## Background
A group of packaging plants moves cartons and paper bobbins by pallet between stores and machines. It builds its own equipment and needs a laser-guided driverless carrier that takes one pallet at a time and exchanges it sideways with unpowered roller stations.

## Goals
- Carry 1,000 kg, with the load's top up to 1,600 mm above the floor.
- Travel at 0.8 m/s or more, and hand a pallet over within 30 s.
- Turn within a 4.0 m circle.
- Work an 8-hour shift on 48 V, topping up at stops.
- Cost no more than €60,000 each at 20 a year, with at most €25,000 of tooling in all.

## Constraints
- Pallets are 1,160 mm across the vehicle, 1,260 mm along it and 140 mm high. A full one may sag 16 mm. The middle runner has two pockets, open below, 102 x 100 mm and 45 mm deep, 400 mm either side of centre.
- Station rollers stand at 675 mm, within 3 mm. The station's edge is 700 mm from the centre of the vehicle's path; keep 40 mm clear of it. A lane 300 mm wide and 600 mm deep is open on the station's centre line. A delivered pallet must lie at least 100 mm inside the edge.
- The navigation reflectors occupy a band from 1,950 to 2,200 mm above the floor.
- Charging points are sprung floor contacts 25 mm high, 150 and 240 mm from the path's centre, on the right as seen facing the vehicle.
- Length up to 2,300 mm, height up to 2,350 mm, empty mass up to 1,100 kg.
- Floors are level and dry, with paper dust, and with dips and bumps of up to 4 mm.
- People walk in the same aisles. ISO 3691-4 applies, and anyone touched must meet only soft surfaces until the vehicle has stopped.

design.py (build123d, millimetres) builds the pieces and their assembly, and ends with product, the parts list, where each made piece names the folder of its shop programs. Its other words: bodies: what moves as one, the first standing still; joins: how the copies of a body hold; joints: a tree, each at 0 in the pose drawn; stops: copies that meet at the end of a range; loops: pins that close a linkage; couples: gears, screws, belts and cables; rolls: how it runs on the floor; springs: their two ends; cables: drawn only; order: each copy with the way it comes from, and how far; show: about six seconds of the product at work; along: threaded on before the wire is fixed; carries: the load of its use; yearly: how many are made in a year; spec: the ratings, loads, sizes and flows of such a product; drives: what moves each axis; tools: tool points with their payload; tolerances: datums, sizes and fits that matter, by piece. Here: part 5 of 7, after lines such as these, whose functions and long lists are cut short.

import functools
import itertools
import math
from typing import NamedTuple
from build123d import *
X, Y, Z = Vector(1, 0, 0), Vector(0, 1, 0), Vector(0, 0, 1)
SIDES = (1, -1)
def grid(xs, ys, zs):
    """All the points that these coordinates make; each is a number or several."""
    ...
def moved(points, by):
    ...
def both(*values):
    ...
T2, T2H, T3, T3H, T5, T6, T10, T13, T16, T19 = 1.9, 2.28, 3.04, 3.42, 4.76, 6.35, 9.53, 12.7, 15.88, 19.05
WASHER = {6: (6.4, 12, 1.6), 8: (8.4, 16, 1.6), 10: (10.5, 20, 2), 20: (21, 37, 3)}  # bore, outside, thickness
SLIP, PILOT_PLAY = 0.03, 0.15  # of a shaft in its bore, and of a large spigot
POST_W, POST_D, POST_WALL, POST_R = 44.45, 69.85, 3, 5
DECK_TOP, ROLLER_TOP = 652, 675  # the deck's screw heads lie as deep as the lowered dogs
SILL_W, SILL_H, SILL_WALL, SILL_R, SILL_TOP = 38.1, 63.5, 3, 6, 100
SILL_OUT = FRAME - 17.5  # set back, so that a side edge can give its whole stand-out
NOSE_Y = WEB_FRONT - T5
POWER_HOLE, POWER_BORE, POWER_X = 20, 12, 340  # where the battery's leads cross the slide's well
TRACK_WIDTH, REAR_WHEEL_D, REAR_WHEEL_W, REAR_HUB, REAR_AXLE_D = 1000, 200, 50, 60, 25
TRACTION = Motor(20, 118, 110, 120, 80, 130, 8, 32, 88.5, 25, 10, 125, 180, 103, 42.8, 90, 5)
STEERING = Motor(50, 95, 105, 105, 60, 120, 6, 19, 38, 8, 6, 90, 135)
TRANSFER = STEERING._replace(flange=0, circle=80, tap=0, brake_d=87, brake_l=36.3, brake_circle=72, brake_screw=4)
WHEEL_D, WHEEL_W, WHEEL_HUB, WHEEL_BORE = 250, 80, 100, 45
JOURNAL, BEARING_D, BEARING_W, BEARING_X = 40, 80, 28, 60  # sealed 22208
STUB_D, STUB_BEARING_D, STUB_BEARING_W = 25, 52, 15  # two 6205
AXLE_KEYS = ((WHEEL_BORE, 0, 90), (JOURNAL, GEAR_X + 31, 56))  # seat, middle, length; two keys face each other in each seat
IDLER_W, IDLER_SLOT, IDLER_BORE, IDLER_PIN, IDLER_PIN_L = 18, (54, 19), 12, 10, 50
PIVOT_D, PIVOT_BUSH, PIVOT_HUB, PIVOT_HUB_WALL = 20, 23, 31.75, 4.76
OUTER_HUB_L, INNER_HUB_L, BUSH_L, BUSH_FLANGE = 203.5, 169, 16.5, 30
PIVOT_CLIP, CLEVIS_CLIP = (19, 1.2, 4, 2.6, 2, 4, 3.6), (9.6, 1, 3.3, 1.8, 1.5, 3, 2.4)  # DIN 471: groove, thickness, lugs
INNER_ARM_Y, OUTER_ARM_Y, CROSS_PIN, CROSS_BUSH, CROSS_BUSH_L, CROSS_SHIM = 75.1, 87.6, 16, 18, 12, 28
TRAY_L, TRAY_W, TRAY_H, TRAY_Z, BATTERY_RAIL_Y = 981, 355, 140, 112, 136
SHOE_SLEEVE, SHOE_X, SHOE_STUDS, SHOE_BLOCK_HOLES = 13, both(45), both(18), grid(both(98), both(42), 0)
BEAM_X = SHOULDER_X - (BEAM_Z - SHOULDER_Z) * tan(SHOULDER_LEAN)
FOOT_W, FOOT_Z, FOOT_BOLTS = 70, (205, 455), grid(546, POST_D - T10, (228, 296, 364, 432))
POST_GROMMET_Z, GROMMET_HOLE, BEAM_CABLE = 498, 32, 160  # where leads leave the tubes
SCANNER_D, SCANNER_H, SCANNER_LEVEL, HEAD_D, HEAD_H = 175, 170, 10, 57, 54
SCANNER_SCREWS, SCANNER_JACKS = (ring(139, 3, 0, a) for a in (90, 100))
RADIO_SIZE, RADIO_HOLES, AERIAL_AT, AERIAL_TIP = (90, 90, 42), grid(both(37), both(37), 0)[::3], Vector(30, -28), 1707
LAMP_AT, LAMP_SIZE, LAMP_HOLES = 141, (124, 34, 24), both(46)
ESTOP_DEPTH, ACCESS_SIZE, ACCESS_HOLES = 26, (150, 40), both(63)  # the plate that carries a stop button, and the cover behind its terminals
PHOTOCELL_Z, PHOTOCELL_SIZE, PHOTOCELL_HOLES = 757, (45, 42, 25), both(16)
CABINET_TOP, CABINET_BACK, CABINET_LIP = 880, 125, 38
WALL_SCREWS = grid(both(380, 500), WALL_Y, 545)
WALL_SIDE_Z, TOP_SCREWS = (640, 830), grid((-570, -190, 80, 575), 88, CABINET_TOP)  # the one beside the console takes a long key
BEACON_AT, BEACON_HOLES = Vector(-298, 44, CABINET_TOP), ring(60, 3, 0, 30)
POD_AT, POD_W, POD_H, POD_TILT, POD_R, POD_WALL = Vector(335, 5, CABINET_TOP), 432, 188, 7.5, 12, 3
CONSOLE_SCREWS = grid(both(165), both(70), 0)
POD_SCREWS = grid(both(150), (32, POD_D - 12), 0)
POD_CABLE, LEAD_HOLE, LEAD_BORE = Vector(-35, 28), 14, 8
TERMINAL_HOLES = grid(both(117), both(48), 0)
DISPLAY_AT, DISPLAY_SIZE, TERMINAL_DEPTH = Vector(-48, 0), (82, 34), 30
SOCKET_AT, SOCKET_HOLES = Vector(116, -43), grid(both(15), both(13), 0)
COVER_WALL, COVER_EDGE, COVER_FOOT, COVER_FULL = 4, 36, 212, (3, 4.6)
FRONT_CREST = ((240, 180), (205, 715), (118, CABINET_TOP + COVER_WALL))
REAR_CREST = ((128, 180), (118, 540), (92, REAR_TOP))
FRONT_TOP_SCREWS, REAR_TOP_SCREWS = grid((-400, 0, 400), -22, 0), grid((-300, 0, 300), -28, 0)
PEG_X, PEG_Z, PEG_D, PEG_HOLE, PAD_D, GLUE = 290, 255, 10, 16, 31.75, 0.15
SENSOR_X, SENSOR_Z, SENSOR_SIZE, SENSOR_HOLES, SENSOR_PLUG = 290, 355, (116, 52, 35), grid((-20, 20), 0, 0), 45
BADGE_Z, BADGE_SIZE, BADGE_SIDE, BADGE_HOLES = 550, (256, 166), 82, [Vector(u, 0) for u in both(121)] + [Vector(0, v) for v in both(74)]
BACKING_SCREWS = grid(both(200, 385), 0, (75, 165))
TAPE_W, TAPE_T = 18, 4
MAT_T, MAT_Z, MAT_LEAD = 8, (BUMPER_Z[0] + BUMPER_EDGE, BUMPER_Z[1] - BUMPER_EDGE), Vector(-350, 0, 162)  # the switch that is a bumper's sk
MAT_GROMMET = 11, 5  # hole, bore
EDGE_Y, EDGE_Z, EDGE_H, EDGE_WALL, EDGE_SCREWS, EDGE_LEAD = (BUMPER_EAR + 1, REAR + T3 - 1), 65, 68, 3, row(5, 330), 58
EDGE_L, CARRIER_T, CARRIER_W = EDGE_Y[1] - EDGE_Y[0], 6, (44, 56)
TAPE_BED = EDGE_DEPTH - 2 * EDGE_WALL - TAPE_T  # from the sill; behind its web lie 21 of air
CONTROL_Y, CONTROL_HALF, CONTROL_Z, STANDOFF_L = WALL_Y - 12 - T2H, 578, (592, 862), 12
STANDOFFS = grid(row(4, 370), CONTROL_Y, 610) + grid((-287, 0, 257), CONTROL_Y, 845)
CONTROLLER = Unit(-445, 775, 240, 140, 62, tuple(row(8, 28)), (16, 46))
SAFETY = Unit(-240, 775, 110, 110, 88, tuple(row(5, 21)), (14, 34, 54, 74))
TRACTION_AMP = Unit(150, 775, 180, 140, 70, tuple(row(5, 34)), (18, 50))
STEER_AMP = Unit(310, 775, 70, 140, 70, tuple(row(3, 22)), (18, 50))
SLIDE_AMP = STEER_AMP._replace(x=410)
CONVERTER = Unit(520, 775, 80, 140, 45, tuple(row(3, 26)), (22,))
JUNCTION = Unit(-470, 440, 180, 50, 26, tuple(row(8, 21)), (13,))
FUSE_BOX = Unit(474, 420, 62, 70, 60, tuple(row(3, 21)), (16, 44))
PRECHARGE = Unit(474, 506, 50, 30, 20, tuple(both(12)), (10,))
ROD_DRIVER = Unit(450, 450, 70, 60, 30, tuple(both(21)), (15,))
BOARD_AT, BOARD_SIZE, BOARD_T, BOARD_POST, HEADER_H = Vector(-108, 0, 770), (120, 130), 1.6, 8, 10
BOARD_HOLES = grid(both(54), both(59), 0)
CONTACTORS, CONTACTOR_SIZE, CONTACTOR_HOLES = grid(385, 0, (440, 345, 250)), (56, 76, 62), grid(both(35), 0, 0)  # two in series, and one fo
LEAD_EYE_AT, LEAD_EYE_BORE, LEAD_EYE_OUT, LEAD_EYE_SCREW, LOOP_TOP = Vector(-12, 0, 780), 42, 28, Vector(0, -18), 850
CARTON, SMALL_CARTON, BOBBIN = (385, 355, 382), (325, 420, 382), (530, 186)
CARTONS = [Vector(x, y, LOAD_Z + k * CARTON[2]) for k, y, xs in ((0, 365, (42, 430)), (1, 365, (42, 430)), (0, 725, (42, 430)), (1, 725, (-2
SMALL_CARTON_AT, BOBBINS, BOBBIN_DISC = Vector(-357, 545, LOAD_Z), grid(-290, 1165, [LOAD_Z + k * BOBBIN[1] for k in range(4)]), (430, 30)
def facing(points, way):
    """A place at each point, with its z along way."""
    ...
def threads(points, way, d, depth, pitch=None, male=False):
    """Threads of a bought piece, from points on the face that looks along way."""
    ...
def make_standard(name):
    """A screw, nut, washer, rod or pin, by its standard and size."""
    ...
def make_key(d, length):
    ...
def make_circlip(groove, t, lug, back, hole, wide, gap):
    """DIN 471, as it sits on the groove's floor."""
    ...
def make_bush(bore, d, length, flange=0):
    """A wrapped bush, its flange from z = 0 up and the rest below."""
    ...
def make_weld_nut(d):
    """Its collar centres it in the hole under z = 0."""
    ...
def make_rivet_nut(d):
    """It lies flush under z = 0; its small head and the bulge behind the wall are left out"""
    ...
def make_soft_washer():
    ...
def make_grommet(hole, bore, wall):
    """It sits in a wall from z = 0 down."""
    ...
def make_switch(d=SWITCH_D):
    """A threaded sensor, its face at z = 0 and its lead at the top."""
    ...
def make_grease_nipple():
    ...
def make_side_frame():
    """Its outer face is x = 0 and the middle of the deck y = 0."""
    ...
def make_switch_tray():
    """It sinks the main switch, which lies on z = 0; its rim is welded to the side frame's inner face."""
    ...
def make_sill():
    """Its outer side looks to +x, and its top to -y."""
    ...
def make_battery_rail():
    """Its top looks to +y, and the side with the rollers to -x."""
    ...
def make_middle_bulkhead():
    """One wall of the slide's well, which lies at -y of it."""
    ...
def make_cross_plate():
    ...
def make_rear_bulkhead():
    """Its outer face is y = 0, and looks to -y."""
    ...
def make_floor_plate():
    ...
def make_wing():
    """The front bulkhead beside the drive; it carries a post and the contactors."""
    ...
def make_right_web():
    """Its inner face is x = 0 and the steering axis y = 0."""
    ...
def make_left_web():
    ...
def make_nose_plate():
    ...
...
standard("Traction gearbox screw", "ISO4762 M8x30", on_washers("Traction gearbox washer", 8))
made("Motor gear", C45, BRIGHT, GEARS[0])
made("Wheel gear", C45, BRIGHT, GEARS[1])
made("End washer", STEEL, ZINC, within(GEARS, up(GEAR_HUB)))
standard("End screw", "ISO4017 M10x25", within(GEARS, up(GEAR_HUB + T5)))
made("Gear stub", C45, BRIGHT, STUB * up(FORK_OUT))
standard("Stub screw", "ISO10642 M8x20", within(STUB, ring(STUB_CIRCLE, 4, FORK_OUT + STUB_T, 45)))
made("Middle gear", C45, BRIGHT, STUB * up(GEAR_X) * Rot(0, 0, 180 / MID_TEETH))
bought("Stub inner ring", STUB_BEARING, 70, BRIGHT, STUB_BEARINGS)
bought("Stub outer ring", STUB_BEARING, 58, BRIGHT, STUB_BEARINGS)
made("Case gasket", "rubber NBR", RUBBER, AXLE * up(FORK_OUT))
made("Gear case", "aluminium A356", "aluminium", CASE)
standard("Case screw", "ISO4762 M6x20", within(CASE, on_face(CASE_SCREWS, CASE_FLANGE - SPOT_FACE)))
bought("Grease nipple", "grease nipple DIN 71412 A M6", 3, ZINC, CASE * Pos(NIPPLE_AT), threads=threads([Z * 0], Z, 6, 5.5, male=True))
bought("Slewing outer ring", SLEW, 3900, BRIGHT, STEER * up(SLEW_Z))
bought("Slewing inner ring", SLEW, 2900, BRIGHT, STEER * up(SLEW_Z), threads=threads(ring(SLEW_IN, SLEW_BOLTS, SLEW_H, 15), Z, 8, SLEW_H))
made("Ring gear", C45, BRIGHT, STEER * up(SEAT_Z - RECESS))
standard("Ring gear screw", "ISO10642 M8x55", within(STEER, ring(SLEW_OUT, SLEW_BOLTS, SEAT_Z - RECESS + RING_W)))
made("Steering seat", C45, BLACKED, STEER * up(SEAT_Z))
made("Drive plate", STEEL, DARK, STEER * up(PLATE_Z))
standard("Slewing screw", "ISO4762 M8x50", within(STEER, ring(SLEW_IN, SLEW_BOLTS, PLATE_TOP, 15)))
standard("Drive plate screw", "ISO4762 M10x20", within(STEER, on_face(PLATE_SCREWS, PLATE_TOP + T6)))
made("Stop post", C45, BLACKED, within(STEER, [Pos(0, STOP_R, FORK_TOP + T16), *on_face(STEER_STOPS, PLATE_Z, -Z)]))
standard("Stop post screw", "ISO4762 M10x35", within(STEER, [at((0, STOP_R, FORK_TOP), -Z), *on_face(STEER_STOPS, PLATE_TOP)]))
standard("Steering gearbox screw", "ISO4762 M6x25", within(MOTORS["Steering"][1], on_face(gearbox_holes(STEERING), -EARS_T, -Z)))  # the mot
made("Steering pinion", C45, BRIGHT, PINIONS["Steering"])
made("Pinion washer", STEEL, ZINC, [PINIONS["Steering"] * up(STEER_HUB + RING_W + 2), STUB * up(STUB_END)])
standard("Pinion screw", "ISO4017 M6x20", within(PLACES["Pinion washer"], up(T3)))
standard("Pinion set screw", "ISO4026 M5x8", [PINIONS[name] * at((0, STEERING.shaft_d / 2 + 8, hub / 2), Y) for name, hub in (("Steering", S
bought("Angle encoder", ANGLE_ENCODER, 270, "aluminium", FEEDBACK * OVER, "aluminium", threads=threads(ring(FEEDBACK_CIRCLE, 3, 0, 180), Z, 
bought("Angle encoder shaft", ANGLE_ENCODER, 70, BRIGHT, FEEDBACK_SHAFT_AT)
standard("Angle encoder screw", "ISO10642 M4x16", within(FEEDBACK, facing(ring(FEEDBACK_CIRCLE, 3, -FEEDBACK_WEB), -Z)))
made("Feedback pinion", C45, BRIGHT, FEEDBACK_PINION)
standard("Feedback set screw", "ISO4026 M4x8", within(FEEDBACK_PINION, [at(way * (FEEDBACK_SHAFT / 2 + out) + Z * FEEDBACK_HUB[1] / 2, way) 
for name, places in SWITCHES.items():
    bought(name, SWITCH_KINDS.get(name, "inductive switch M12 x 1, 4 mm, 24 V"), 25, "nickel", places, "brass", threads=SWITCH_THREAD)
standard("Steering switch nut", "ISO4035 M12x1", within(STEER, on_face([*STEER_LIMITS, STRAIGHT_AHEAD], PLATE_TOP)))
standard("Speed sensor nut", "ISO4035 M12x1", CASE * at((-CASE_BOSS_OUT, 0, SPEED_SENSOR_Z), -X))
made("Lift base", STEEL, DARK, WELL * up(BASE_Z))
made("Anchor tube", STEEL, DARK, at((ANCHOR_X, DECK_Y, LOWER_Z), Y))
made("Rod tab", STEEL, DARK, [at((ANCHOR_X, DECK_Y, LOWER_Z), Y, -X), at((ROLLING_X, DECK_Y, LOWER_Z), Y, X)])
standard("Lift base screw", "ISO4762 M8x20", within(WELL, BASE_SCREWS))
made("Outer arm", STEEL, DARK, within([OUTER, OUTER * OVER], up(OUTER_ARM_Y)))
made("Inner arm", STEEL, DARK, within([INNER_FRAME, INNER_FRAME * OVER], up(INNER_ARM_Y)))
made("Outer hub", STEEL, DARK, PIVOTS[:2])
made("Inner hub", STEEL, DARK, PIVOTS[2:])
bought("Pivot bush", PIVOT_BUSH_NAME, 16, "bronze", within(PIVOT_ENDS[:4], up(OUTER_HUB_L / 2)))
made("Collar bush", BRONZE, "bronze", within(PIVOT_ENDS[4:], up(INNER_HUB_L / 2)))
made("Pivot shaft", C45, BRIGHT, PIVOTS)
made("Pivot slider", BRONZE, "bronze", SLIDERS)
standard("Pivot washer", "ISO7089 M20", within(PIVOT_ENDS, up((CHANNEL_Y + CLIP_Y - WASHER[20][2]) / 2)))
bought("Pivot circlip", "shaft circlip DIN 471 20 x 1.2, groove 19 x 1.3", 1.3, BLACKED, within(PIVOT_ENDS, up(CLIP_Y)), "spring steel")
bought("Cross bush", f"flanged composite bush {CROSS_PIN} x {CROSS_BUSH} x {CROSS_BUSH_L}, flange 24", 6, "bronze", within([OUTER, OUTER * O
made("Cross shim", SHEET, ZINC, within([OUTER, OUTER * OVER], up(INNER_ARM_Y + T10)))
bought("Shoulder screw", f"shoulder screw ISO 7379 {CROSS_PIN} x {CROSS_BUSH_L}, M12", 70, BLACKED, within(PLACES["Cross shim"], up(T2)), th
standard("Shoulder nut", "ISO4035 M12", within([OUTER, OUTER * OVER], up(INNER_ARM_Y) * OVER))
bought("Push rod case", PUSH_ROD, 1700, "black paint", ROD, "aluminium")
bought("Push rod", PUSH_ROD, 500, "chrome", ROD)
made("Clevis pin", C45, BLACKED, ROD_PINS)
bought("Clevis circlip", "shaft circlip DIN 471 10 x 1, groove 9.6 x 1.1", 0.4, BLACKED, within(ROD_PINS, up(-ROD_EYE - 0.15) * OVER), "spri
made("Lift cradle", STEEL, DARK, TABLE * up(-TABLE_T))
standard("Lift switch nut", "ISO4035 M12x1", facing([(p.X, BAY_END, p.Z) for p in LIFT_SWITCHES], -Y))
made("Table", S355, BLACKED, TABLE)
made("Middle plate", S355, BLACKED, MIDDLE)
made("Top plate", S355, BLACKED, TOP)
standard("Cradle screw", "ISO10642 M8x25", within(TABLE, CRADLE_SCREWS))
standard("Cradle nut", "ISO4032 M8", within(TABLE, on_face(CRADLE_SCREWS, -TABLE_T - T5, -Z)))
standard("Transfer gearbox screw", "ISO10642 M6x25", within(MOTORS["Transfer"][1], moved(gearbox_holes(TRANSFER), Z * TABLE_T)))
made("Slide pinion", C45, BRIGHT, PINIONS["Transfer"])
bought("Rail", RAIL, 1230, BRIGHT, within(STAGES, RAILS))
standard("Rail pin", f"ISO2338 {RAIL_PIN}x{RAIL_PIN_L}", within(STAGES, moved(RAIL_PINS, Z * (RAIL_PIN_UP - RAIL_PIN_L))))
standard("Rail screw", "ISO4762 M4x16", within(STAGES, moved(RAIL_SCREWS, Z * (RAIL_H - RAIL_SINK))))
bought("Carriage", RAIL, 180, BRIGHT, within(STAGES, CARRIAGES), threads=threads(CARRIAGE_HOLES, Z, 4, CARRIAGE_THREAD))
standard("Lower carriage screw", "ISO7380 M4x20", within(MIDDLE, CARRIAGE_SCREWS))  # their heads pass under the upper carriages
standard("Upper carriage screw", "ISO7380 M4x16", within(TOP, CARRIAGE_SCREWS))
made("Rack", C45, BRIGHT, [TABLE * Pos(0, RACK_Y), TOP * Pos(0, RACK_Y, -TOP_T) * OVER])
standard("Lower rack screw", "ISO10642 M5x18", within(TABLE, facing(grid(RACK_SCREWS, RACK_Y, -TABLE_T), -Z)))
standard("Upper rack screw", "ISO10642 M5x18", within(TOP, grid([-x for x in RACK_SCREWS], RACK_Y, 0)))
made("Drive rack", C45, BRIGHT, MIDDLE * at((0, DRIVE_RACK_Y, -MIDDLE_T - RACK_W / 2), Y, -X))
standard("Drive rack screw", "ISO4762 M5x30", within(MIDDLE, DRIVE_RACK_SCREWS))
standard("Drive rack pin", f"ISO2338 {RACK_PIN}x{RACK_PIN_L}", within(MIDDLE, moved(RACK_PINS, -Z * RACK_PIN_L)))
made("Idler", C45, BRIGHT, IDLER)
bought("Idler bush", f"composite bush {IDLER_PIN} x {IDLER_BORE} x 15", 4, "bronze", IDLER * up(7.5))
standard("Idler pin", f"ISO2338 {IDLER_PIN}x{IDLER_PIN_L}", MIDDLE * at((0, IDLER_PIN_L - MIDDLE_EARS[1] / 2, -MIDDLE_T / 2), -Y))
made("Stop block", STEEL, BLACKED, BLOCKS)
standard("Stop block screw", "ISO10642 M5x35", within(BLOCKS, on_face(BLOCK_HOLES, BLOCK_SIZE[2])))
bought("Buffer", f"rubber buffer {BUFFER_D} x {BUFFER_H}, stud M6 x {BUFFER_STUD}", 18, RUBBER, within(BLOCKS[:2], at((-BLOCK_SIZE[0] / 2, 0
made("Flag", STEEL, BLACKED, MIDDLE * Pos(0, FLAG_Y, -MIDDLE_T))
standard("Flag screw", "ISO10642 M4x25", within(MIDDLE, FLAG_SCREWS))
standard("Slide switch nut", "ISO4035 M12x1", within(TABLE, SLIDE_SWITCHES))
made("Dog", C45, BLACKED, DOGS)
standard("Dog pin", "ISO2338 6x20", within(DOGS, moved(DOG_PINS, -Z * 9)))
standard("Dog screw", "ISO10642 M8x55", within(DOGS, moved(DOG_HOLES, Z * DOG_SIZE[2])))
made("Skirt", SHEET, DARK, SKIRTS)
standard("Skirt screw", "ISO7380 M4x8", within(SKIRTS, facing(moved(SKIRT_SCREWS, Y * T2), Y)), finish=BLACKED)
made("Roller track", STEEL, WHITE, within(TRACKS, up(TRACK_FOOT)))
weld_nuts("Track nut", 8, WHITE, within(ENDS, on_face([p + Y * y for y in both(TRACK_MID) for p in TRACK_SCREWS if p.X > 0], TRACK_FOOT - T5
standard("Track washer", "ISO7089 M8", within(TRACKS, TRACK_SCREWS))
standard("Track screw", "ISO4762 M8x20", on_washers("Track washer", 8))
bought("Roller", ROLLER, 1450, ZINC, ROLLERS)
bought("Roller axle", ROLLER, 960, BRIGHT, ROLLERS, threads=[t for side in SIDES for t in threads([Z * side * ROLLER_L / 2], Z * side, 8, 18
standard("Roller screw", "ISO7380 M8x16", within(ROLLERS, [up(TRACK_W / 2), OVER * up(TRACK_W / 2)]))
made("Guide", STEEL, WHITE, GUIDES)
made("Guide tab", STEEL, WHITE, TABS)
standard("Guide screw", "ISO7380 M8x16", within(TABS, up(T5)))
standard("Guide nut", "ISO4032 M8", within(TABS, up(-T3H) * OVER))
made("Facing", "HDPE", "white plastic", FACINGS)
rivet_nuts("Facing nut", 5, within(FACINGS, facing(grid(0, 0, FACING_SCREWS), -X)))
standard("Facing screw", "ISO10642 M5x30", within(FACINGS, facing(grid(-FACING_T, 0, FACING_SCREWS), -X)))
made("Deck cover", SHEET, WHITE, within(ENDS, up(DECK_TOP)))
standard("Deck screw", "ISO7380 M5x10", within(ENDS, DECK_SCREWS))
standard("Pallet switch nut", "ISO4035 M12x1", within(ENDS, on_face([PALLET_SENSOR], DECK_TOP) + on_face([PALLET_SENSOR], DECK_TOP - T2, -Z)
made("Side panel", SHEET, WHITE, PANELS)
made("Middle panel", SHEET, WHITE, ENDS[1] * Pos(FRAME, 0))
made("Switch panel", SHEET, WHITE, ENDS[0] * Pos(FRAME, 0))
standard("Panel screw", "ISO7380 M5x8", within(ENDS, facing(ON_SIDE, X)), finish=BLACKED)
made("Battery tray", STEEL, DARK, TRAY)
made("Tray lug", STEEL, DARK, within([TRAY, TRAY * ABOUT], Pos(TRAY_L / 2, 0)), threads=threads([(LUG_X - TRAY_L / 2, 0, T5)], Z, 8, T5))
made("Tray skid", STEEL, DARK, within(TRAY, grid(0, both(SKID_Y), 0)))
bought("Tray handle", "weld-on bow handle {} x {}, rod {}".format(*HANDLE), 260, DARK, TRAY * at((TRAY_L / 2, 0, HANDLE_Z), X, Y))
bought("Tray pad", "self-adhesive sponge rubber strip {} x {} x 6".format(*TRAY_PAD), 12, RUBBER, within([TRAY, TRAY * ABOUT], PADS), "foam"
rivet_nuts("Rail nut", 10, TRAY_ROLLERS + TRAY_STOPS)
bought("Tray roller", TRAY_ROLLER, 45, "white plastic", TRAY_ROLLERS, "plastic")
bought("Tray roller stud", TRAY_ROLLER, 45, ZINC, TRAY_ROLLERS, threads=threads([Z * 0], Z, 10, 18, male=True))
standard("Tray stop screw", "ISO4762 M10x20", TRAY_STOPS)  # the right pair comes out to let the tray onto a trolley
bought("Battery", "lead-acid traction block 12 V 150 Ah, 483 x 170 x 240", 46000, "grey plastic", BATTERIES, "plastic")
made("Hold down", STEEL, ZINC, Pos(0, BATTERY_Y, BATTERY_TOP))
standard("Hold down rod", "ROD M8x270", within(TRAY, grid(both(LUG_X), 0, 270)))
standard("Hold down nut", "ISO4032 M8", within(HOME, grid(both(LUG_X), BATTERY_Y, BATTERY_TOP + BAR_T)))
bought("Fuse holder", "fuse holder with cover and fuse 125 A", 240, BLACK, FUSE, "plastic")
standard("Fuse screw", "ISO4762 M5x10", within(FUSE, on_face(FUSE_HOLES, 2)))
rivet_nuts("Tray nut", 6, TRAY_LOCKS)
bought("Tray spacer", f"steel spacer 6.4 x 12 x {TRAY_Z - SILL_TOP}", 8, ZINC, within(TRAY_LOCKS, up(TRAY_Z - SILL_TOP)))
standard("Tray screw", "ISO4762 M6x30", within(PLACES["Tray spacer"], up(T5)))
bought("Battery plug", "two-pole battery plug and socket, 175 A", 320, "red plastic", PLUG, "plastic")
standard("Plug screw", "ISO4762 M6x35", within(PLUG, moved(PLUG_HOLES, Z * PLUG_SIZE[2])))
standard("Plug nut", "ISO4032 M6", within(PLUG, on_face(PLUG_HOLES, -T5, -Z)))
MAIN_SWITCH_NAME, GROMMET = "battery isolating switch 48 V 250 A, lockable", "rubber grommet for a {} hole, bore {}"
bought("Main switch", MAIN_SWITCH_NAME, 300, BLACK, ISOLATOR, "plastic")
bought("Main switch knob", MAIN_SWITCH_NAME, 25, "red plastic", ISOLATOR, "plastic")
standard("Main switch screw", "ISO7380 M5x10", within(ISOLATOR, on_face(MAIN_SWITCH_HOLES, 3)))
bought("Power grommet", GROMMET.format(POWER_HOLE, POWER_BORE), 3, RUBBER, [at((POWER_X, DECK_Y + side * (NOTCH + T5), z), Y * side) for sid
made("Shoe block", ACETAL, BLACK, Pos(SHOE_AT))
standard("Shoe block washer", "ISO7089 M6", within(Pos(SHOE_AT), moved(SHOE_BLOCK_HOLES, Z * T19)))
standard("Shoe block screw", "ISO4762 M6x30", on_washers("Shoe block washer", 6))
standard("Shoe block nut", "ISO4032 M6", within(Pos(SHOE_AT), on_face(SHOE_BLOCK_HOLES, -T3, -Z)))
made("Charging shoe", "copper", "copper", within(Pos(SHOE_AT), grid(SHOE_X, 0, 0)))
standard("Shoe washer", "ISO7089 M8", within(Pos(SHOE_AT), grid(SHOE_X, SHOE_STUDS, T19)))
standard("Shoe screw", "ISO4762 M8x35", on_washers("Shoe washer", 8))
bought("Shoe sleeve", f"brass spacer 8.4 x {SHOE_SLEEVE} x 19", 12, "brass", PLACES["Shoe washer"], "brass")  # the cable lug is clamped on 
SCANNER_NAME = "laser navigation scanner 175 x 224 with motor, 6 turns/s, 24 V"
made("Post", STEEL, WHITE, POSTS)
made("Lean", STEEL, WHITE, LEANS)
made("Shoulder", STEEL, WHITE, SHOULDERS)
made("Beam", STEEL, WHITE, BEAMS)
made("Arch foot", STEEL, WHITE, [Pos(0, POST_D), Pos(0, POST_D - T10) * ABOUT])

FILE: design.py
made("Cell seat", STEEL, WHITE, PHOTOCELLS)
made("Scanner seat", STEEL, BLUE, SEAT)
made("Crown face", SHEET, BLUE, ARCH_SIDES)
made("Crown top", SHEET, BLUE, ARCH)
standard("Arch washer", "ISO7089 M10", facing([(side * p.X, p.Y, p.Z) for side in SIDES for p in FOOT_BOLTS], -Y))
standard("Arch bolt", "ISO4762 M10x30", on_washers("Arch washer", 10))
weld_nuts("Arch nut", 10, WHITE, within(PLACES["Arch washer"], up(-T10 - T6) * OVER))
bought("Post grommet", GROMMET.format(GROMMET_HOLE, 26), 5, RUBBER, within(POSTS, facing(on_post(-1, [POST_GROMMET_Z]), -X)), "rubber")
bought("Beam grommet", GROMMET.format(PEG_HOLE, PEG_D), 2, RUBBER, within(BEAMS, at((-POST_W / 2, 0, BEAM_X - BEAM_CABLE), -X)), "rubber")
bought("Scanner", SCANNER_NAME, 3000, "black paint", SCANNER, "aluminium", threads=threads(SCANNER_SCREWS, -Z, 5, 14))
bought("Scanner head", SCANNER_NAME, 300, "#a3222a paint", SCANNER * up(SCANNER_H), "aluminium")
made("Levelling spring", "spring steel", BRIGHT, within(SEAT, SCANNER_SCREWS))
standard("Scanner screw", "ISO4762 M5x25", within(RADIO, facing(SCANNER_SCREWS, -Z)))
standard("Levelling screw", "ISO4026 M5x16", within(SCANNER, on_face(SCANNER_JACKS, -16, -Z)))
bought("Radio", "radio modem 90 x 90 x 42, 24 V", 380, "black paint", RADIO, "aluminium", threads=threads([AERIAL_AT - Z * RADIO_SIZE[2]], -Z, 12, 10, 1))
bought("Aerial", "whip aerial 110 with M12 x 1 foot", 30, BLACK, RADIO * Pos(AERIAL_AT - Z * RADIO_SIZE[2]), "plastic", threads=threads([Z * 8], Z, 12, 8, 1, male=True))
standard("Radio screw", "ISO4762 M4x50", within(RADIO, on_face(RADIO_HOLES, -RADIO_SIZE[2], -Z)))
bought("Amber lamp", "side indicator lamp 124 x 34, amber, 24 V 2 W", 60, "#d9700f plastic", LAMPS, "plastic", threads=threads(grid(LAMP_HOLES, 0, 0), -Z, 4, 8))
standard("Lamp screw", "ISO4762 M4x50", within(LAMPS, facing(grid(LAMP_HOLES, 0, -POST_W), -Z)))
STOP_BUTTON, BARREL, COLLAR = f"one-piece emergency stop button 22 mm, head 40, {ESTOP_DEPTH} deep, two NC contacts with blade terminals", threads([Z * 0], Z, 22, 13, 1.5, male=True), threads([Z * 6], Z, 22, 6, 1.5)
made("Stop plate", ALUMINIUM, "#e3c112 paint", STOP_PLATES)
bought("Stop button", STOP_BUTTON, 40, BLACK, within(STOP_PLATES, up(T2H)), "plastic", threads=BARREL)
bought("Mushroom", STOP_BUTTON, 20, "#c0281e plastic", within(STOP_PLATES, up(T2H)), "plastic")
bought("Stop button nut", "ring nut M22 x 1.5", 3, BLACK, within(STOP_PLATES, OVER), "plastic", threads=COLLAR)
standard("Stop plate screw", "ISO7380 M4x6", within(STOP_PLATES, grid(ACCESS_HOLES, 0, T2H)))
made("Access cover", SHEET, WHITE, ACCESS_COVERS)
standard("Access screw", "ISO7380 M4x6", within(ACCESS_COVERS, grid(ACCESS_HOLES, 0, T2)), finish=BLACKED)
bought("Photocell", "infrared docking photocell 45 x 42 x 25, with its lead at the lower end, 24 V", 70, "#2460b0 plastic", PHOTOCELLS, "plastic")
standard("Photocell screw", "ISO4762 M3x25", within(PHOTOCELLS, grid(PHOTOCELL_HOLES, 0, PHOTOCELL_SIZE[2] - 4)))

# Cabinet and electrics
UNIT_DATA = {
    "Controller": (CONTROLLER, "vehicle controller with navigation computer, 24 V 15 W", 1500),
    "Safety controller": (SAFETY, "safety controller PL d, with inputs for four-wire mats, two-channel speed and angle monitor, and force-guided relay outputs 6 A, 24 V 6 W", 750),
    "Traction amplifier": (TRACTION_AMP, "DC servo amplifier 48 V, 50 A, 100 A peak, with enable input", 1900),
    "Steering amplifier": (STEER_AMP, "DC servo amplifier 48 V, 12 A, 25 A peak, with enable input", 700),
    "Transfer amplifier": (SLIDE_AMP, "DC servo amplifier 48 V, 12 A, 25 A peak, with enable input", 700),
    "Converter": (CONVERTER, "DC/DC converter 48 V to 24 V, 12 A, with remote on and undervoltage cut-off", 650),
    "Junction box": (JUNCTION, "sensor junction box, 8 sockets M12", 300),
    "Fuse box": (FUSE_BOX, "fuse box with minus bar and fuses 25 A, 25 A and 16 A", 220),
    "Precharge resistor": (PRECHARGE, "wirewound resistor 47 ohm 50 W in a housing", 60),
    "Rod driver": (ROD_DRIVER, "reversing DC motor driver 24 V, 10 A, with soft start and a current limit set to 4 A", 120),
}
made("Cabinet wall", SHEET, WHITE, Pos(0, POST_D))
standard("Wall screw", "ISO7380 M5x8", facing(WALL_SCREWS, -Y))
rivet_nuts("Post nut", 5, within(POSTS, facing(on_post(-1, WALL_SIDE_Z), -X)))
standard("Post screw", "ISO7380 M5x16", within(PLACES["Post nut"], up(T2H)))
bought("Standoff", f"hexagon standoff M5 x {STANDOFF_L}, tapped through", 4, "nickel", facing(moved(STANDOFFS, Y * T2H), Y), "brass", threads=threads([Z * STANDOFF_L], Z, 5, STANDOFF_L))
standard("Standoff screw", "ISO7380 M5x8", facing([(p.X, POST_D, p.Z) for p in STANDOFFS], Y))
made("Control plate", ALUMINIUM, "aluminium", Pos(0, CONTROL_Y))
standard("Control plate screw", "ISO7380 M5x8", facing(STANDOFFS, -Y))
for name, (u, what, grams) in UNIT_DATA.items():
    bought(name, what, grams, "dark grey paint", MOUNTS[u], "aluminium")
bought("Lead eye", f"cable guide ring, bore {LEAD_EYE_BORE}, with foot", 15, BLACK, LEAD_EYE, "plastic")
standard("Unit screw", "ISO4762 M4x8", [LEAD_EYE * Pos(LEAD_EYE_SCREW + Z * 2), *[p for u, frame in MOUNTS.items() for p in within(frame, moved(unit_holes(u), Z * 2))]])
standard("Unit nut", "ISO4032 M4", within(PLACES["Unit screw"][: 2 * len(UNITS) + 1], up(-2 - T2H) * OVER))
made("Stop board", "FR4", "green", BOARD)
bought("Board post", f"hexagon standoff M3 x {BOARD_POST}, tapped through", 1.3, "nickel", within(BOARD, facing(BOARD_HOLES, -Z)), "brass", threads=threads([Z * BOARD_POST], Z, 3, BOARD_POST))
standard("Board post screw", "ISO7380 M3x6", within(BOARD, on_face(BOARD_HOLES, -BOARD_POST - T2H, -Z)))
standard("Board screw", "ISO7380 M3x5", within(BOARD, on_face(BOARD_HOLES, BOARD_T)))
bought("Contactor", "DC contactor 125 A with mirror contact, coil 24 V 8 W with suppressor", 450, BLACK, CONTACTORS_AT, "plastic")
standard("Switchgear screw", "ISO4762 M5x8", within(CONTACTORS_AT, on_face(CONTACTOR_HOLES, 2)))
made("Cabinet top", SHEET, BLUE, up(CABINET_TOP))
standard("Cabinet top screw", "ISO7380 M5x10", facing(TOP_SCREWS, Z))
weld_nuts("Cabinet top nut", 5, WHITE, on_face(TOP_SCREWS, CABINET_TOP - 2 * T2H, -Z))

# Console and beacon
BEACON_NAME, TERMINAL_NAME = "signal tower 70 mm with sounder, red, 24 V 5 W, on tube and foot", "operator terminal 244 x 128 with display and keys, 24 V"
BUTTON_COLOURS = {"White": "#e8e8e0", "Green": "#35b44a", "Yellow": "#e3c112", "Blue": "#2460b0"}
made("Console pod", "ABS", BLUE, POD)
made("Console bracket", SHEET, BLUE, POD)
made("Console back", SHEET, BLUE, POD)
standard("Pod screw", "ISO7380 M5x10", within(POD, on_face(POD_SCREWS, -T2H, -Z)))
weld_nuts("Pod nut", 5, BLUE, within(POD, on_face(POD_SCREWS[::2] + POD_SCREWS[1::2], T2H)))
weld_nuts("Console nut", 4, BLUE, within(GASKET, on_face(CONSOLE_SCREWS, -POD_WALL - T2H, -Z)))
made("Console gasket", "rubber EPDM", RUBBER, GASKET)
made("Console panel", ALUMINIUM, "aluminium", PANEL)
standard("Console screw", "ISO7380 M4x14", within(PANEL, on_face(CONSOLE_SCREWS, T2H)), finish=BLACKED)
bought("Terminal", TERMINAL_NAME, 520, "#2e3134 plastic", TERMINAL, "plastic", threads=threads(TERMINAL_HOLES, -Z, 3, 5))
bought("Display", TERMINAL_NAME, 20, "#4c5f50 plastic", TERMINAL * Pos(DISPLAY_AT + Z * 4), "glass")
standard("Terminal screw", "ISO7380 M3x6", within(TERMINAL, on_face(TERMINAL_HOLES, -T2H, -Z)))
for name, frame in KEYS_AT.items():
    what = "key switch 22 mm, off, automatic and manual, 24 V" if name == "Key" else f"push button 22 mm, lit, {name.lower()}, 24 V"
    bought(f"{name} button", what, 35, "chrome", frame * up(T2H), "plastic", threads=BARREL)
    bought(f"{name} cap", what, 6, f"{BUTTON_COLOURS[name]} plastic" if name in BUTTON_COLOURS else "nickel", frame * up(T2H), "plastic")
bought("Button nut", "ring nut M22 x 1.5", 3, BLACK, within(list(KEYS_AT.values()), OVER), "plastic", threads=COLLAR)
bought("Service socket", "round panel socket, 8 poles, square flange", 35, "nickel", SOCKET, "brass")
standard("Socket screw", "ISO7380 M3x8", within(SOCKET, on_face(SOCKET_HOLES, 2.5)))
standard("Socket nut", "ISO4032 M3", within(SOCKET, on_face(SOCKET_HOLES, -T2H, -Z)))
bought("Beacon foot", BEACON_NAME, 60, BLACK, BEACON, "plastic")
bought("Beacon tube", BEACON_NAME, 35, "aluminium", BEACON, "aluminium")
bought("Beacon body", BEACON_NAME, 260, BLACK, BEACON, "plastic")
bought("Beacon lens", BEACON_NAME, 90, "#8e1620 plastic", BEACON, "plastic")
standard("Beacon screw", "ISO4762 M5x16", within(BEACON, on_face(BEACON_HOLES, 6)))
standard("Beacon nut", "ISO4032 M5", within(BEACON, on_face(BEACON_HOLES, -T2H, -Z)))
bought("Beacon grommet", GROMMET.format(LEAD_HOLE, LEAD_BORE), 1, RUBBER, BEACON, "rubber")
bought("Console grommet", GROMMET.format(POWER_HOLE, POWER_BORE), 3, RUBBER, POD * Pos(POD_CABLE + Z * T2H), "rubber")

# Covers, bumpers and safety edges
made("Front cover", "ABS", BLUE, HOME)
made("Rear cover", "ABS", BLUE, TAIL)

PEG_LEAN = on_cover(FRONT_CREST, PEG_X, PEG_Z)[1]
made("Front peg", "PA12", BLACK, [at((side * PEG_X, NOSE_Y, PEG_Z), Y, (side * PEG_LEAN.X, 0, PEG_LEAN.Z)) for side in SIDES])
made("Rear peg", "PA12", BLACK, TAIL * at((0, 0, PEG_Z), Y, Z))
bought("Peg grommet", GROMMET.format(PEG_HOLE, PEG_D), 2, RUBBER, facing(grid(both(PEG_X), NOSE_Y, PEG_Z), -Y) + [TAIL * at((0, 0, PEG_Z), -Y)], "rubber")
for name, frame, crest, screws in (("Front", HOME, FRONT_CREST, FRONT_TOP_SCREWS), ("Rear", TAIL, REAR_CREST, REAR_TOP_SCREWS)):
    seats = within(frame, facing(on_cover_top(crest, screws, 0), COVER_UP))
    bought(f"{name} cover washer", "rubber washer 5 x 11 x 1", 0.1, RUBBER, seats, "rubber")
    standard(f"{name} cover screw", "ISO7380 M5x12", within(seats, up(1)), finish=BLACKED)
weld_nuts("Front cover nut", 5, BLUE, facing(on_cover_top(FRONT_CREST, FRONT_TOP_SCREWS, COVER_WALL + T2H), -COVER_UP))
bought("Cover foot washer", "rubber washer 5 x 11 x 1", 0.1, RUBBER, cover_foot(0).location, "rubber")
standard("Cover foot screw", "ISO7380 M5x12", cover_foot(-1).location)
made("Badge", ALUMINIUM, "#33383c paint", badge_plane().location)
standard("Badge screw", "TAPPING 2.2x9.5", within(badge_plane().location, on_face(BADGE_HOLES, T3)))
bought("Obstacle sensor", "self-testing ultrasonic safety sensor PL d, 116 x 52, two zones to 2.5 m, two OSSD outputs, 24 V", 230, BLACK, OBSTACLE_SENSORS, "plastic", threads=threads(SENSOR_HOLES, -Z, 5, 10))
standard("Obstacle sensor screw", "ISO4762 M5x12", within(OBSTACLE_SENSORS, on_face(SENSOR_HOLES, -T5, -Z)))
made("Front backing", STEEL, DARK, Pos(0, NOSE_Y))
made("Rear backing", STEEL, DARK, TAIL)
made("Front bumper", "foam", RUBBER, HOME)
made("Rear bumper", "foam", RUBBER, TAIL)
MAT = f"switch mat {MAT_Z[1] - MAT_Z[0]} x {MAT_T} in a rubber jacket, formed to the {{}} bumper, normally open, four-wire, closes at 100 N, 24 V"
bought("Front tape", MAT.format("front"), 2400, RUBBER, HOME, "rubber")
bought("Rear tape", MAT.format("rear"), 2100, RUBBER, TAIL, "rubber")
bought("Mat grommet", GROMMET.format(*MAT_GROMMET), 1, RUBBER, [frame * at((side * MAT_LEAD.X, -T3, MAT_LEAD.Z), -Y) for frame, side in ((Pos(0, NOSE_Y), 1), (TAIL, -1))], "rubber")
weld_nuts("Backing nut", 6, DARK, within([Pos(0, NOSE_Y), TAIL], facing(moved(BACKING_SCREWS, -Y * T3), -Y)))
standard("Backing screw", "ISO4762 M6x16", within([Pos(0, NOSE_Y), TAIL], facing(moved(BACKING_SCREWS, Y * T5), Y)))
made("Edge carrier", "aluminium 6063-T6", "aluminium", EDGES)
bought("Edge grommet", GROMMET.format(*MAT_GROMMET), 1, RUBBER, within(EDGES, at((0, 0, EDGE_LEAD - EDGE_Y[0]), -Y)), "rubber")
standard("Carrier screw", "ISO10642 M4x10", within(ENDS, facing(grid(SILL_OUT + CARRIER_T, EDGE_SCREWS, EDGE_Z), X)))
bought("Edge tape", f"tape switch {TAPE_W} x {TAPE_T}, {EDGE_L - 4:.0f} long, normally open, four-wire, 24 V", 150, "yellow plastic", within(EDGES, at((0, TAPE_BED, EDGE_L / 2), Y, Z)), "plastic")
made("Side edge", "rubber EPDM", RUBBER, EDGES)

# The load
bought("Pallet", "box pallet 1260 x 1160 with chamfered ends and notches for the dogs", 28000, "#8f8062 paint", WELL * up(ROLLER_TOP), "plywood", prop=True)
bought("Carton", "carton of packet blanks", 24000, "#b09a5c paint", within(HOME, CARTONS), "card", prop=True)
bought("Small carton", "small carton of packet blanks", 22000, "#b09a5c paint", Pos(SMALL_CARTON_AT), "card", prop=True)
bought("Bobbin", "stack of paper bobbins 530 across", 26000, "#d8d2a8 paint", within(HOME, BOBBINS), "card", prop=True)
bought("Foil bobbin", "bobbin of foil 430 across", 5000, "black paint", Pos(BOBBINS[-1] + Z * BOBBIN[1]), "card", prop=True)


def copies(name, piece=None):
    piece = piece or make_standard(PIECES[name]["bought"])
    return [place * piece for place in PLACES[name]]


if __name__ == "__main__":
    assembly = Compound(children=[
        *copies("Floor plate", make_floor_plate()),  # Floor plate
        *copies("Sill", make_sill()),  # Sill
        *copies("Battery rail", make_battery_rail()),  # Battery rail
        *copies("Middle bulkhead", make_middle_bulkhead()),  # Middle bulkhead
        *copies("Cross plate", make_cross_plate()),  # Cross plate
        *copies("Lift bearer", make_lift_bearer()),  # Lift bearer
        *copies("Right web", make_right_web()),  # Right web
        *copies("Left web", make_left_web()),  # Left web
        *copies("Wing", make_wing()),  # Wing
        *copies("Nose plate", make_nose_plate()),  # Nose plate
        *copies("Cover bracket", make_cover_bracket()),  # Cover bracket
        *copies("Wheel seat", make_wheel_seat()),  # Wheel seat
        *copies("Castor shelf", make_castor_shelf()),  # Castor shelf
        *copies("Side frame", make_side_frame()),  # Side frame
        *copies("Switch tray", make_switch_tray()),  # Switch tray
        *copies("Rear bulkhead", make_rear_bulkhead()),  # Rear bulkhead
        *copies("Tow eye", make_tow_eye()),  # Tow eye
        *copies("Castor plate", make_castor_plate()),  # Castor plate
        *copies("Castor fork", make_castor_fork()),  # Castor fork
        *copies("Castor arm", make_castor_arm()),  # Castor arm
        *copies("Castor spring", make_castor_spring()),  # Castor spring
        *copies("Castor wheel", make_castor_wheel()),  # Castor wheel
        *copies("Castor screw"),  # Castor screw
        *copies("Wheel top", make_wheel_top()),  # Wheel top
        *copies("Wheel cheek", make_wheel_cheek()),  # Wheel cheek
        *copies("Bracket washer"),  # Bracket washer
        *copies("Bracket screw"),  # Bracket screw
        *copies("Rear wheel", make_rear_wheel()),  # Rear wheel
        *copies("Rear tread", make_tread(REAR_WHEEL_D, REAR_WHEEL_W)),  # Rear tread
        *copies("Rear wheel bearings", make_rear_bearings()),  # Rear wheel bearings
        *copies("Rear axle", make_rear_axle()),  # Rear axle
        *copies("Keeper", make_keeper()),  # Keeper
        *copies("Keeper screw"),  # Keeper screw
        *copies("Traction gearbox", make_gearbox(TRACTION)),  # Traction gearbox
        *copies("Traction output", make_gearbox_output(TRACTION)),  # Traction output
        *copies("Traction stator", make_motor_stator(TRACTION)),  # Traction stator
        *copies("Traction rotor", make_motor_rotor(TRACTION)),  # Traction rotor
        *copies("Traction brake", make_brake(TRACTION)),  # Traction brake
        *copies("Traction brake disc", make_brake_disc(TRACTION)),  # Traction brake disc
        *copies("Traction encoder", make_encoder()),  # Traction encoder
        *copies("Traction encoder hub", make_encoder_hub()),  # Traction encoder hub
        *copies("Traction brake screw"),  # Traction brake screw
        *copies("Traction encoder screw"),  # Traction encoder screw
        *copies("Steering gearbox", make_gearbox(STEERING)),  # Steering gearbox
        *copies("Steering output", make_gearbox_output(STEERING)),  # Steering output
        *copies("Steering stator", make_motor_stator(STEERING)),  # Steering stator
        *copies("Steering rotor", make_motor_rotor(STEERING)),  # Steering rotor
        *copies("Transfer gearbox", make_gearbox(TRANSFER)),  # Transfer gearbox
        *copies("Transfer output", make_gearbox_output(TRANSFER)),  # Transfer output
        *copies("Transfer stator", make_motor_stator(TRANSFER)),  # Transfer stator
        *copies("Transfer rotor", make_motor_rotor(TRANSFER)),  # Transfer rotor
        *copies("Transfer brake", make_brake(TRANSFER)),  # Transfer brake
        *copies("Transfer brake disc", make_brake_disc(TRANSFER)),  # Transfer brake disc
        *copies("Transfer encoder", make_encoder()),  # Transfer encoder
        *copies("Transfer encoder hub", make_encoder_hub()),  # Transfer encoder hub
        *copies("Transfer brake screw"),  # Transfer brake screw
        *copies("Transfer encoder screw"),  # Transfer encoder screw
        *copies("Brake lever", make_brake_lever()),  # Brake lever
        *copies("Turning plate", make_turning_plate()),  # Turning plate
        *copies("Motor cheek", make_motor_cheek()),  # Motor cheek
        *copies("Open cheek", make_open_cheek()),  # Open cheek
        *copies("Fork tie", make_fork_tie()),  # Fork tie
        *copies("Drive wheel", make_drive_wheel()),  # Drive wheel
        *copies("Drive tread", make_tread(WHEEL_D, WHEEL_W)),  # Drive tread
        *copies("Drive axle", make_drive_axle()),  # Drive axle

        *copies("Wheel key", make_key(*AXLE_KEYS[0][::2])),  # Wheel key
        *copies("Gear key", make_key(*AXLE_KEYS[1][::2])),  # Gear key
        *copies("Wheel sleeve", make_wheel_sleeve()),  # Wheel sleeve
        *copies("Gear sleeve", make_gear_sleeve()),  # Gear sleeve
        *copies("Bearing inner ring", make_bearing_ring(JOURNAL, BEARING_D, BEARING_W, outer=False)),  # Bearing inner ring
        *copies("Bearing outer ring", make_bearing_ring(JOURNAL, BEARING_D, BEARING_W, outer=True)),  # Bearing outer ring
        *copies("Bearing housing", make_bearing_housing()),  # Bearing housing
        *copies("Housing screw"),  # Housing screw
        *copies("Shaft seal", make_shaft_seal()),  # Shaft seal
        *copies("Traction gearbox washer"),  # Traction gearbox washer
        *copies("Traction gearbox screw"),  # Traction gearbox screw
        *copies("Motor gear", make_motor_gear()),  # Motor gear
        *copies("Wheel gear", make_wheel_gear()),  # Wheel gear
        *copies("End washer", make_end_washer()),  # End washer
        *copies("End screw"),  # End screw
        *copies("Gear stub", make_gear_stub()),  # Gear stub
        *copies("Stub screw"),  # Stub screw
        *copies("Middle gear", make_middle_gear()),  # Middle gear
        *copies("Stub inner ring", make_bearing_ring(STUB_D, STUB_BEARING_D, STUB_BEARING_W, outer=False)),  # Stub inner ring
        *copies("Stub outer ring", make_bearing_ring(STUB_D, STUB_BEARING_D, STUB_BEARING_W, outer=True)),  # Stub outer ring
        *copies("Case gasket", make_case_gasket()),  # Case gasket
        *copies("Gear case", make_gear_case()),  # Gear case
        *copies("Case screw"),  # Case screw
        *copies("Grease nipple", make_grease_nipple()),  # Grease nipple
        *copies("Slewing outer ring", make_slewing_ring(outer=True)),  # Slewing outer ring
        *copies("Slewing inner ring", make_slewing_ring(outer=False)),  # Slewing inner ring
        *copies("Ring gear", make_ring_gear()),  # Ring gear
        *copies("Ring gear screw"),  # Ring gear screw
        *copies("Steering seat", make_steering_seat()),  # Steering seat
        *copies("Drive plate", make_drive_plate()),  # Drive plate
        *copies("Slewing screw"),  # Slewing screw
        *copies("Drive plate screw"),  # Drive plate screw
        *copies("Stop post", make_stop_post()),  # Stop post
        *copies("Stop post screw"),  # Stop post screw
        *copies("Steering gearbox screw"),  # Steering gearbox screw
        *copies("Steering pinion", make_steering_pinion()),  # Steering pinion
        *copies("Pinion washer", make_pinion_washer()),  # Pinion washer
        *copies("Pinion screw"),  # Pinion screw
        *copies("Pinion set screw"),  # Pinion set screw
        *copies("Angle encoder", make_angle_encoder()),  # Angle encoder
        *copies("Angle encoder shaft", make_angle_encoder_shaft()),  # Angle encoder shaft
        *copies("Angle encoder screw"),  # Angle encoder screw
        *copies("Feedback pinion", make_feedback_pinion()),  # Feedback pinion
        *copies("Feedback set screw"),  # Feedback set screw
        *copies("Steering limit switch", make_switch()),  # Steering limit switch
        *copies("Straight switch", make_switch()),  # Straight switch
        *copies("Speed sensor", make_switch()),  # Speed sensor
        *copies("Lift switch", make_switch()),  # Lift switch
        *copies("Slide switch", make_switch()),  # Slide switch
        *copies("Pallet switch", make_switch()),  # Pallet switch
        *copies("Steering switch nut"),  # Steering switch nut
        *copies("Speed sensor nut"),  # Speed sensor nut
        *copies("Lift base", make_lift_base()),  # Lift base
        *copies("Anchor tube", make_anchor_tube()),  # Anchor tube
        *copies("Rod tab", make_rod_tab()),  # Rod tab
        *copies("Lift base screw"),  # Lift base screw
        *copies("Outer arm", make_outer_arm()),  # Outer arm
        *copies("Inner arm", make_inner_arm()),  # Inner arm
        *copies("Outer hub", make_outer_hub()),  # Outer hub
        *copies("Inner hub", make_inner_hub()),  # Inner hub
        *copies("Pivot bush", make_bush(PIVOT_D, PIVOT_BUSH, BUSH_L, BUSH_FLANGE)),  # Pivot bush
        *copies("Collar bush", make_collar_bush()),  # Collar bush
        *copies("Pivot shaft", make_pivot_shaft()),  # Pivot shaft
        *copies("Pivot slider", make_pivot_slider()),  # Pivot slider
        *copies("Pivot washer"),  # Pivot washer
        *copies("Pivot circlip", make_circlip(*PIVOT_CLIP)),  # Pivot circlip
        *copies("Cross bush", make_bush(CROSS_PIN, CROSS_BUSH, CROSS_BUSH_L, 24)),  # Cross bush
        *copies("Cross shim", make_cross_shim()),  # Cross shim
        *copies("Shoulder screw", make_shoulder_screw()),  # Shoulder screw
        *copies("Shoulder nut"),  # Shoulder nut
        *copies("Push rod case", make_push_rod_case()),  # Push rod case
        *copies("Push rod", make_push_rod()),  # Push rod
        *copies("Clevis pin", make_clevis_pin()),  # Clevis pin
        *copies("Clevis circlip", make_circlip(*CLEVIS_CLIP)),  # Clevis circlip
        *copies("Lift cradle", make_lift_cradle()),  # Lift cradle
        *copies("Lift switch nut"),  # Lift switch nut
        *copies("Table", make_table()),  # Table
        *copies("Middle plate", make_middle_plate()),  # Middle plate
        *copies("Top plate", make_top_plate()),  # Top plate
        *copies("Cradle screw"),  # Cradle screw
        *copies("Cradle nut"),  # Cradle nut
        *copies("Transfer gearbox screw"),  # Transfer gearbox screw
        *copies("Slide pinion", make_slide_pinion()),  # Slide pinion
        *copies("Rail", make_rail()),  # Rail
        *copies("Rail pin"),  # Rail pin
        *copies("Rail screw"),  # Rail screw
        *copies("Carriage", make_carriage()),  # Carriage
        *copies("Lower carriage screw"),  # Lower carriage screw
        *copies("Upper carriage screw"),  # Upper carriage screw
        *copies("Rack", make_rack()),  # Rack
        *copies("Lower rack screw"),  # Lower rack screw
        *copies("Upper rack screw"),  # Upper rack screw
        *copies("Drive rack", make_drive_rack()),  # Drive rack
        *copies("Drive rack screw"),  # Drive rack screw
        *copies("Drive rack pin"),  # Drive rack pin
        *copies("Idler", make_idler()),  # Idler
        *copies("Idler bush", make_bush(IDLER_PIN + SLIP, IDLER_BORE, 15)),  # Idler bush
        *copies("Idler pin"),  # Idler pin
        *copies("Stop block", make_stop_block()),  # Stop block
        *copies("Stop block screw"),  # Stop block screw
        *copies("Buffer", make_buffer()),  # Buffer
        *copies("Flag", make_flag()),  # Flag
        *copies("Flag screw"),  # Flag screw
        *copies("Slide switch nut"),  # Slide switch nut
        *copies("Dog", make_dog()),  # Dog
        *copies("Dog pin"),  # Dog pin
        *copies("Dog screw"),  # Dog screw
        *copies("Skirt", make_skirt()),  # Skirt
        *copies("Skirt screw"),  # Skirt screw
        *copies("Roller track", make_roller_track()),  # Roller track
        *copies("Track nut", make_weld_nut(8)),  # Track nut
        *copies("Track washer"),  # Track washer
        *copies("Track screw"),  # Track screw
        *copies("Roller", make_roller()),  # Roller
        *copies("Roller axle", make_roller_axle()),  # Roller axle
        *copies("Roller screw"),  # Roller screw
        *copies("Guide", make_guide()),  # Guide
        *copies("Guide tab", make_guide_tab()),  # Guide tab
        *copies("Guide screw"),  # Guide screw
        *copies("Guide nut"),  # Guide nut
        *copies("Facing", make_facing()),  # Facing
        *copies("Facing nut", make_rivet_nut(5)),  # Facing nut
        *copies("Facing screw"),  # Facing screw
        *copies("Deck cover", make_deck_cover()),  # Deck cover
        *copies("Deck screw"),  # Deck screw
        *copies("Pallet switch nut"),  # Pallet switch nut
        *copies("Side panel", make_side_panel()),  # Side panel
        *copies("Middle panel", make_middle_panel()),  # Middle panel
        *copies("Switch panel", make_switch_panel()),  # Switch panel
        *copies("Panel screw"),  # Panel screw
        *copies("Battery tray", make_battery_tray()),  # Battery tray
        *copies("Tray lug", make_tray_lug()),  # Tray lug
        *copies("Tray skid", make_tray_skid()),  # Tray skid
        *copies("Tray handle", make_tray_handle()),  # Tray handle
        *copies("Tray pad", make_tray_pad()),  # Tray pad
        *copies("Rail nut", make_rivet_nut(10)),  # Rail nut
        *copies("Tray roller", make_tray_roller()),  # Tray roller
        *copies("Tray roller stud", make_tray_roller_stud()),  # Tray roller stud
        *copies("Tray stop screw"),  # Tray stop screw
        *copies("Battery", make_battery()),  # Battery
        *copies("Hold down", make_hold_down()),  # Hold down
        *copies("Hold down rod"),  # Hold down rod
        *copies("Hold down nut"),  # Hold down nut
        *copies("Fuse holder", make_fuse_holder()),  # Fuse holder
        *copies("Fuse screw"),  # Fuse screw
        *copies("Tray nut", make_rivet_nut(6)),  # Tray nut
        *copies("Tray spacer", make_bush(6.4, 12, TRAY_Z - SILL_TOP)),  # Tray spacer
        *copies("Tray screw"),  # Tray screw
        *copies("Battery plug", make_battery_plug()),  # Battery plug
        *copies("Plug screw"),  # Plug screw
        *copies("Plug nut"),  # Plug nut
        *copies("Main switch", make_main_switch()),  # Main switch
        *copies("Main switch knob", make_main_switch_knob()),  # Main switch knob
        *copies("Main switch screw"),  # Main switch screw
        *copies("Power grommet", make_grommet(POWER_HOLE, POWER_BORE, T5)),  # Power grommet
        *copies("Shoe block", make_shoe_block()),  # Shoe block
        *copies("Shoe block washer"),  # Shoe block washer
        *copies("Shoe block screw"),  # Shoe block screw
        *copies("Shoe block nut"),  # Shoe block nut
        *copies("Charging shoe", make_charging_shoe()),  # Charging shoe
        *copies("Shoe washer"),  # Shoe washer
        *copies("Shoe screw"),  # Shoe screw
        *copies("Shoe sleeve", make_bush(WASHER[8][0], SHOE_SLEEVE, T19)),  # Shoe sleeve
        *copies("Post", make_post()),  # Post
        *copies("Lean", make_lean()),  # Lean
        *copies("Shoulder", make_shoulder()),  # Shoulder
        *copies("Beam", make_beam()),  # Beam
        *copies("Arch foot", make_arch_foot()),  # Arch foot
        *copies("Cell seat", make_cell_seat()),  # Cell seat
        *copies("Scanner seat", make_scanner_seat()),  # Scanner seat
        *copies("Crown face", make_crown_face()),  # Crown face
        *copies("Crown top", make_crown_top()),  # Crown top
        *copies("Arch washer"),  # Arch washer
        *copies("Arch bolt"),  # Arch bolt
        *copies("Arch nut", make_weld_nut(10)),  # Arch nut
        *copies("Post grommet", make_grommet(GROMMET_HOLE, 26, POST_WALL)),  # Post grommet
        *copies("Beam grommet", make_grommet(PEG_HOLE, PEG_D, POST_WALL)),  # Beam grommet
        *copies("Scanner", make_scanner()),  # Scanner
        *copies("Scanner head", make_scanner_head()),  # Scanner head
        *copies("Levelling spring", make_levelling_spring()),  # Levelling spring
        *copies("Scanner screw"),  # Scanner screw
        *copies("Levelling screw"),  # Levelling screw
        *copies("Radio", make_radio()),  # Radio
        *copies("Aerial", make_aerial()),  # Aerial
        *copies("Radio screw"),  # Radio screw
        *copies("Amber lamp", make_amber_lamp()),  # Amber lamp
        *copies("Lamp screw"),  # Lamp screw
        *copies("Stop plate", make_stop_plate()),  # Stop plate
        *copies("Stop button", make_stop_button()),  # Stop button
        *copies("Mushroom", make_mushroom()),  # Mushroom
        *copies("Stop button nut", make_button_nut()),  # Stop button nut
        *copies("Stop plate screw"),  # Stop plate screw
        *copies("Access cover", make_access_cover()),  # Access cover
        *copies("Access screw"),  # Access screw
        *copies("Photocell", make_photocell()),  # Photocell
        *copies("Photocell screw"),  # Photocell screw
        *copies("Cabinet wall", make_cabinet_wall()),  # Cabinet wall
        *copies("Wall screw"),  # Wall screw
        *copies("Post nut", make_rivet_nut(5)),  # Post nut
        *copies("Post screw"),  # Post screw
        *copies("Standoff", make_standoff(5, STANDOFF_L, 8)),  # Standoff
        *copies("Standoff screw"),  # Standoff screw
        *copies("Control plate", make_control_plate()),  # Control plate
        *copies("Control plate screw"),  # Control plate screw
        *copies("Controller", make_unit(CONTROLLER)),  # Controller
        *copies("Safety controller", make_unit(SAFETY)),  # Safety controller
        *copies("Traction amplifier", make_unit(TRACTION_AMP, fins=16)),  # Traction amplifier
        *copies("Steering amplifier", make_unit(STEER_AMP, fins=5)),  # Steering amplifier
        *copies("Transfer amplifier", make_unit(SLIDE_AMP, fins=5)),  # Transfer amplifier
        *copies("Converter", make_unit(CONVERTER, fins=6)),  # Converter
        *copies("Junction box", make_unit(JUNCTION)),  # Junction box
        *copies("Fuse box", make_unit(FUSE_BOX)),  # Fuse box
        *copies("Precharge resistor", make_unit(PRECHARGE)),  # Precharge resistor
        *copies("Rod driver", make_unit(ROD_DRIVER)),  # Rod driver
        *copies("Lead eye", make_lead_eye()),  # Lead eye
        *copies("Unit screw"),  # Unit screw
        *copies("Unit nut"),  # Unit nut
        *copies("Stop board", make_stop_board()),  # Stop board
        *copies("Board post", make_standoff(3, BOARD_POST, 5.5)),  # Board post
        *copies("Board post screw"),  # Board post screw
        *copies("Board screw"),  # Board screw
        *copies("Contactor", make_contactor()),  # Contactor
        *copies("Switchgear screw"),  # Switchgear screw
        *copies("Cabinet top", make_cabinet_top()),  # Cabinet top
        *copies("Cabinet top screw"),  # Cabinet top screw
        *copies("Cabinet top nut", make_weld_nut(5)),  # Cabinet top nut
        *copies("Console pod", make_console_pod()),  # Console pod
        *copies("Console bracket", make_console_bracket()),  # Console bracket
        *copies("Console back", make_console_back()),  # Console back
        *copies("Pod screw"),  # Pod screw
        *copies("Pod nut", make_weld_nut(5)),  # Pod nut
        *copies("Console nut", make_weld_nut(4)),  # Console nut
        *copies("Console gasket", make_console_gasket()),  # Console gasket
        *copies("Console panel", make_console_panel()),  # Console panel
        *copies("Console screw"),  # Console screw
        *copies("Terminal", make_terminal()),  # Terminal
        *copies("Display", make_display()),  # Display
        *copies("Terminal screw"),  # Terminal screw
        *copies("White button", make_button_body()),  # White button
        *copies("White cap", make_button_cap()),  # White cap
        *copies("Green button", make_button_body()),  # Green button
        *copies("Green cap", make_button_cap()),  # Green cap
        *copies("Yellow button", make_button_body()),  # Yellow button
        *copies("Yellow cap", make_button_cap()),  # Yellow cap
        *copies("Blue button", make_button_body()),  # Blue button
        *copies("Blue cap", make_button_cap()),  # Blue cap
        *copies("Key button", make_button_body()),  # Key button
        *copies("Key cap", make_key_barrel()),  # Key cap
        *copies("Button nut", make_button_nut()),  # Button nut
        *copies("Service socket", make_service_socket()),  # Service socket
        *copies("Socket screw"),  # Socket screw
        *copies("Socket nut"),  # Socket nut
        *copies("Beacon foot", make_beacon_foot()),  # Beacon foot
        *copies("Beacon tube", make_beacon_tube()),  # Beacon tube
        *copies("Beacon body", make_beacon_body()),  # Beacon body
        *copies("Beacon lens", make_beacon_lens()),  # Beacon lens
        *copies("Beacon screw"),  # Beacon screw
        *copies("Beacon nut"),  # Beacon nut
        *copies("Beacon grommet", make_grommet(LEAD_HOLE, LEAD_BORE, T2H)),  # Beacon grommet
        *copies("Console grommet", make_grommet(POWER_HOLE, POWER_BORE, 2 * T2H)),  # Console grommet
        *copies("Front cover", make_front_cover()),  # Front cover
        *copies("Rear cover", make_rear_cover()),  # Rear cover
        *copies("Front peg", make_front_peg()),  # Front peg
        *copies("Rear peg", make_rear_peg()),  # Rear peg
        *copies("Peg grommet", make_grommet(PEG_HOLE, PEG_D, T5)),  # Peg grommet
        *copies("Front cover washer", make_soft_washer()),  # Front cover washer
        *copies("Front cover screw"),  # Front cover screw
        *copies("Rear cover washer", make_soft_washer()),  # Rear cover washer
        *copies("Rear cover screw"),  # Rear cover screw
        *copies("Front cover nut", make_weld_nut(5)),  # Front cover nut
        *copies("Cover foot washer", make_soft_washer()),  # Cover foot washer
        *copies("Cover foot screw"),  # Cover foot screw
        *copies("Badge", make_badge()),  # Badge
        *copies("Badge screw"),  # Badge screw
        *copies("Obstacle sensor", make_obstacle_sensor()),  # Obstacle sensor
        *copies("Obstacle sensor screw"),  # Obstacle sensor screw
        *copies("Front backing", make_front_backing()),  # Front backing
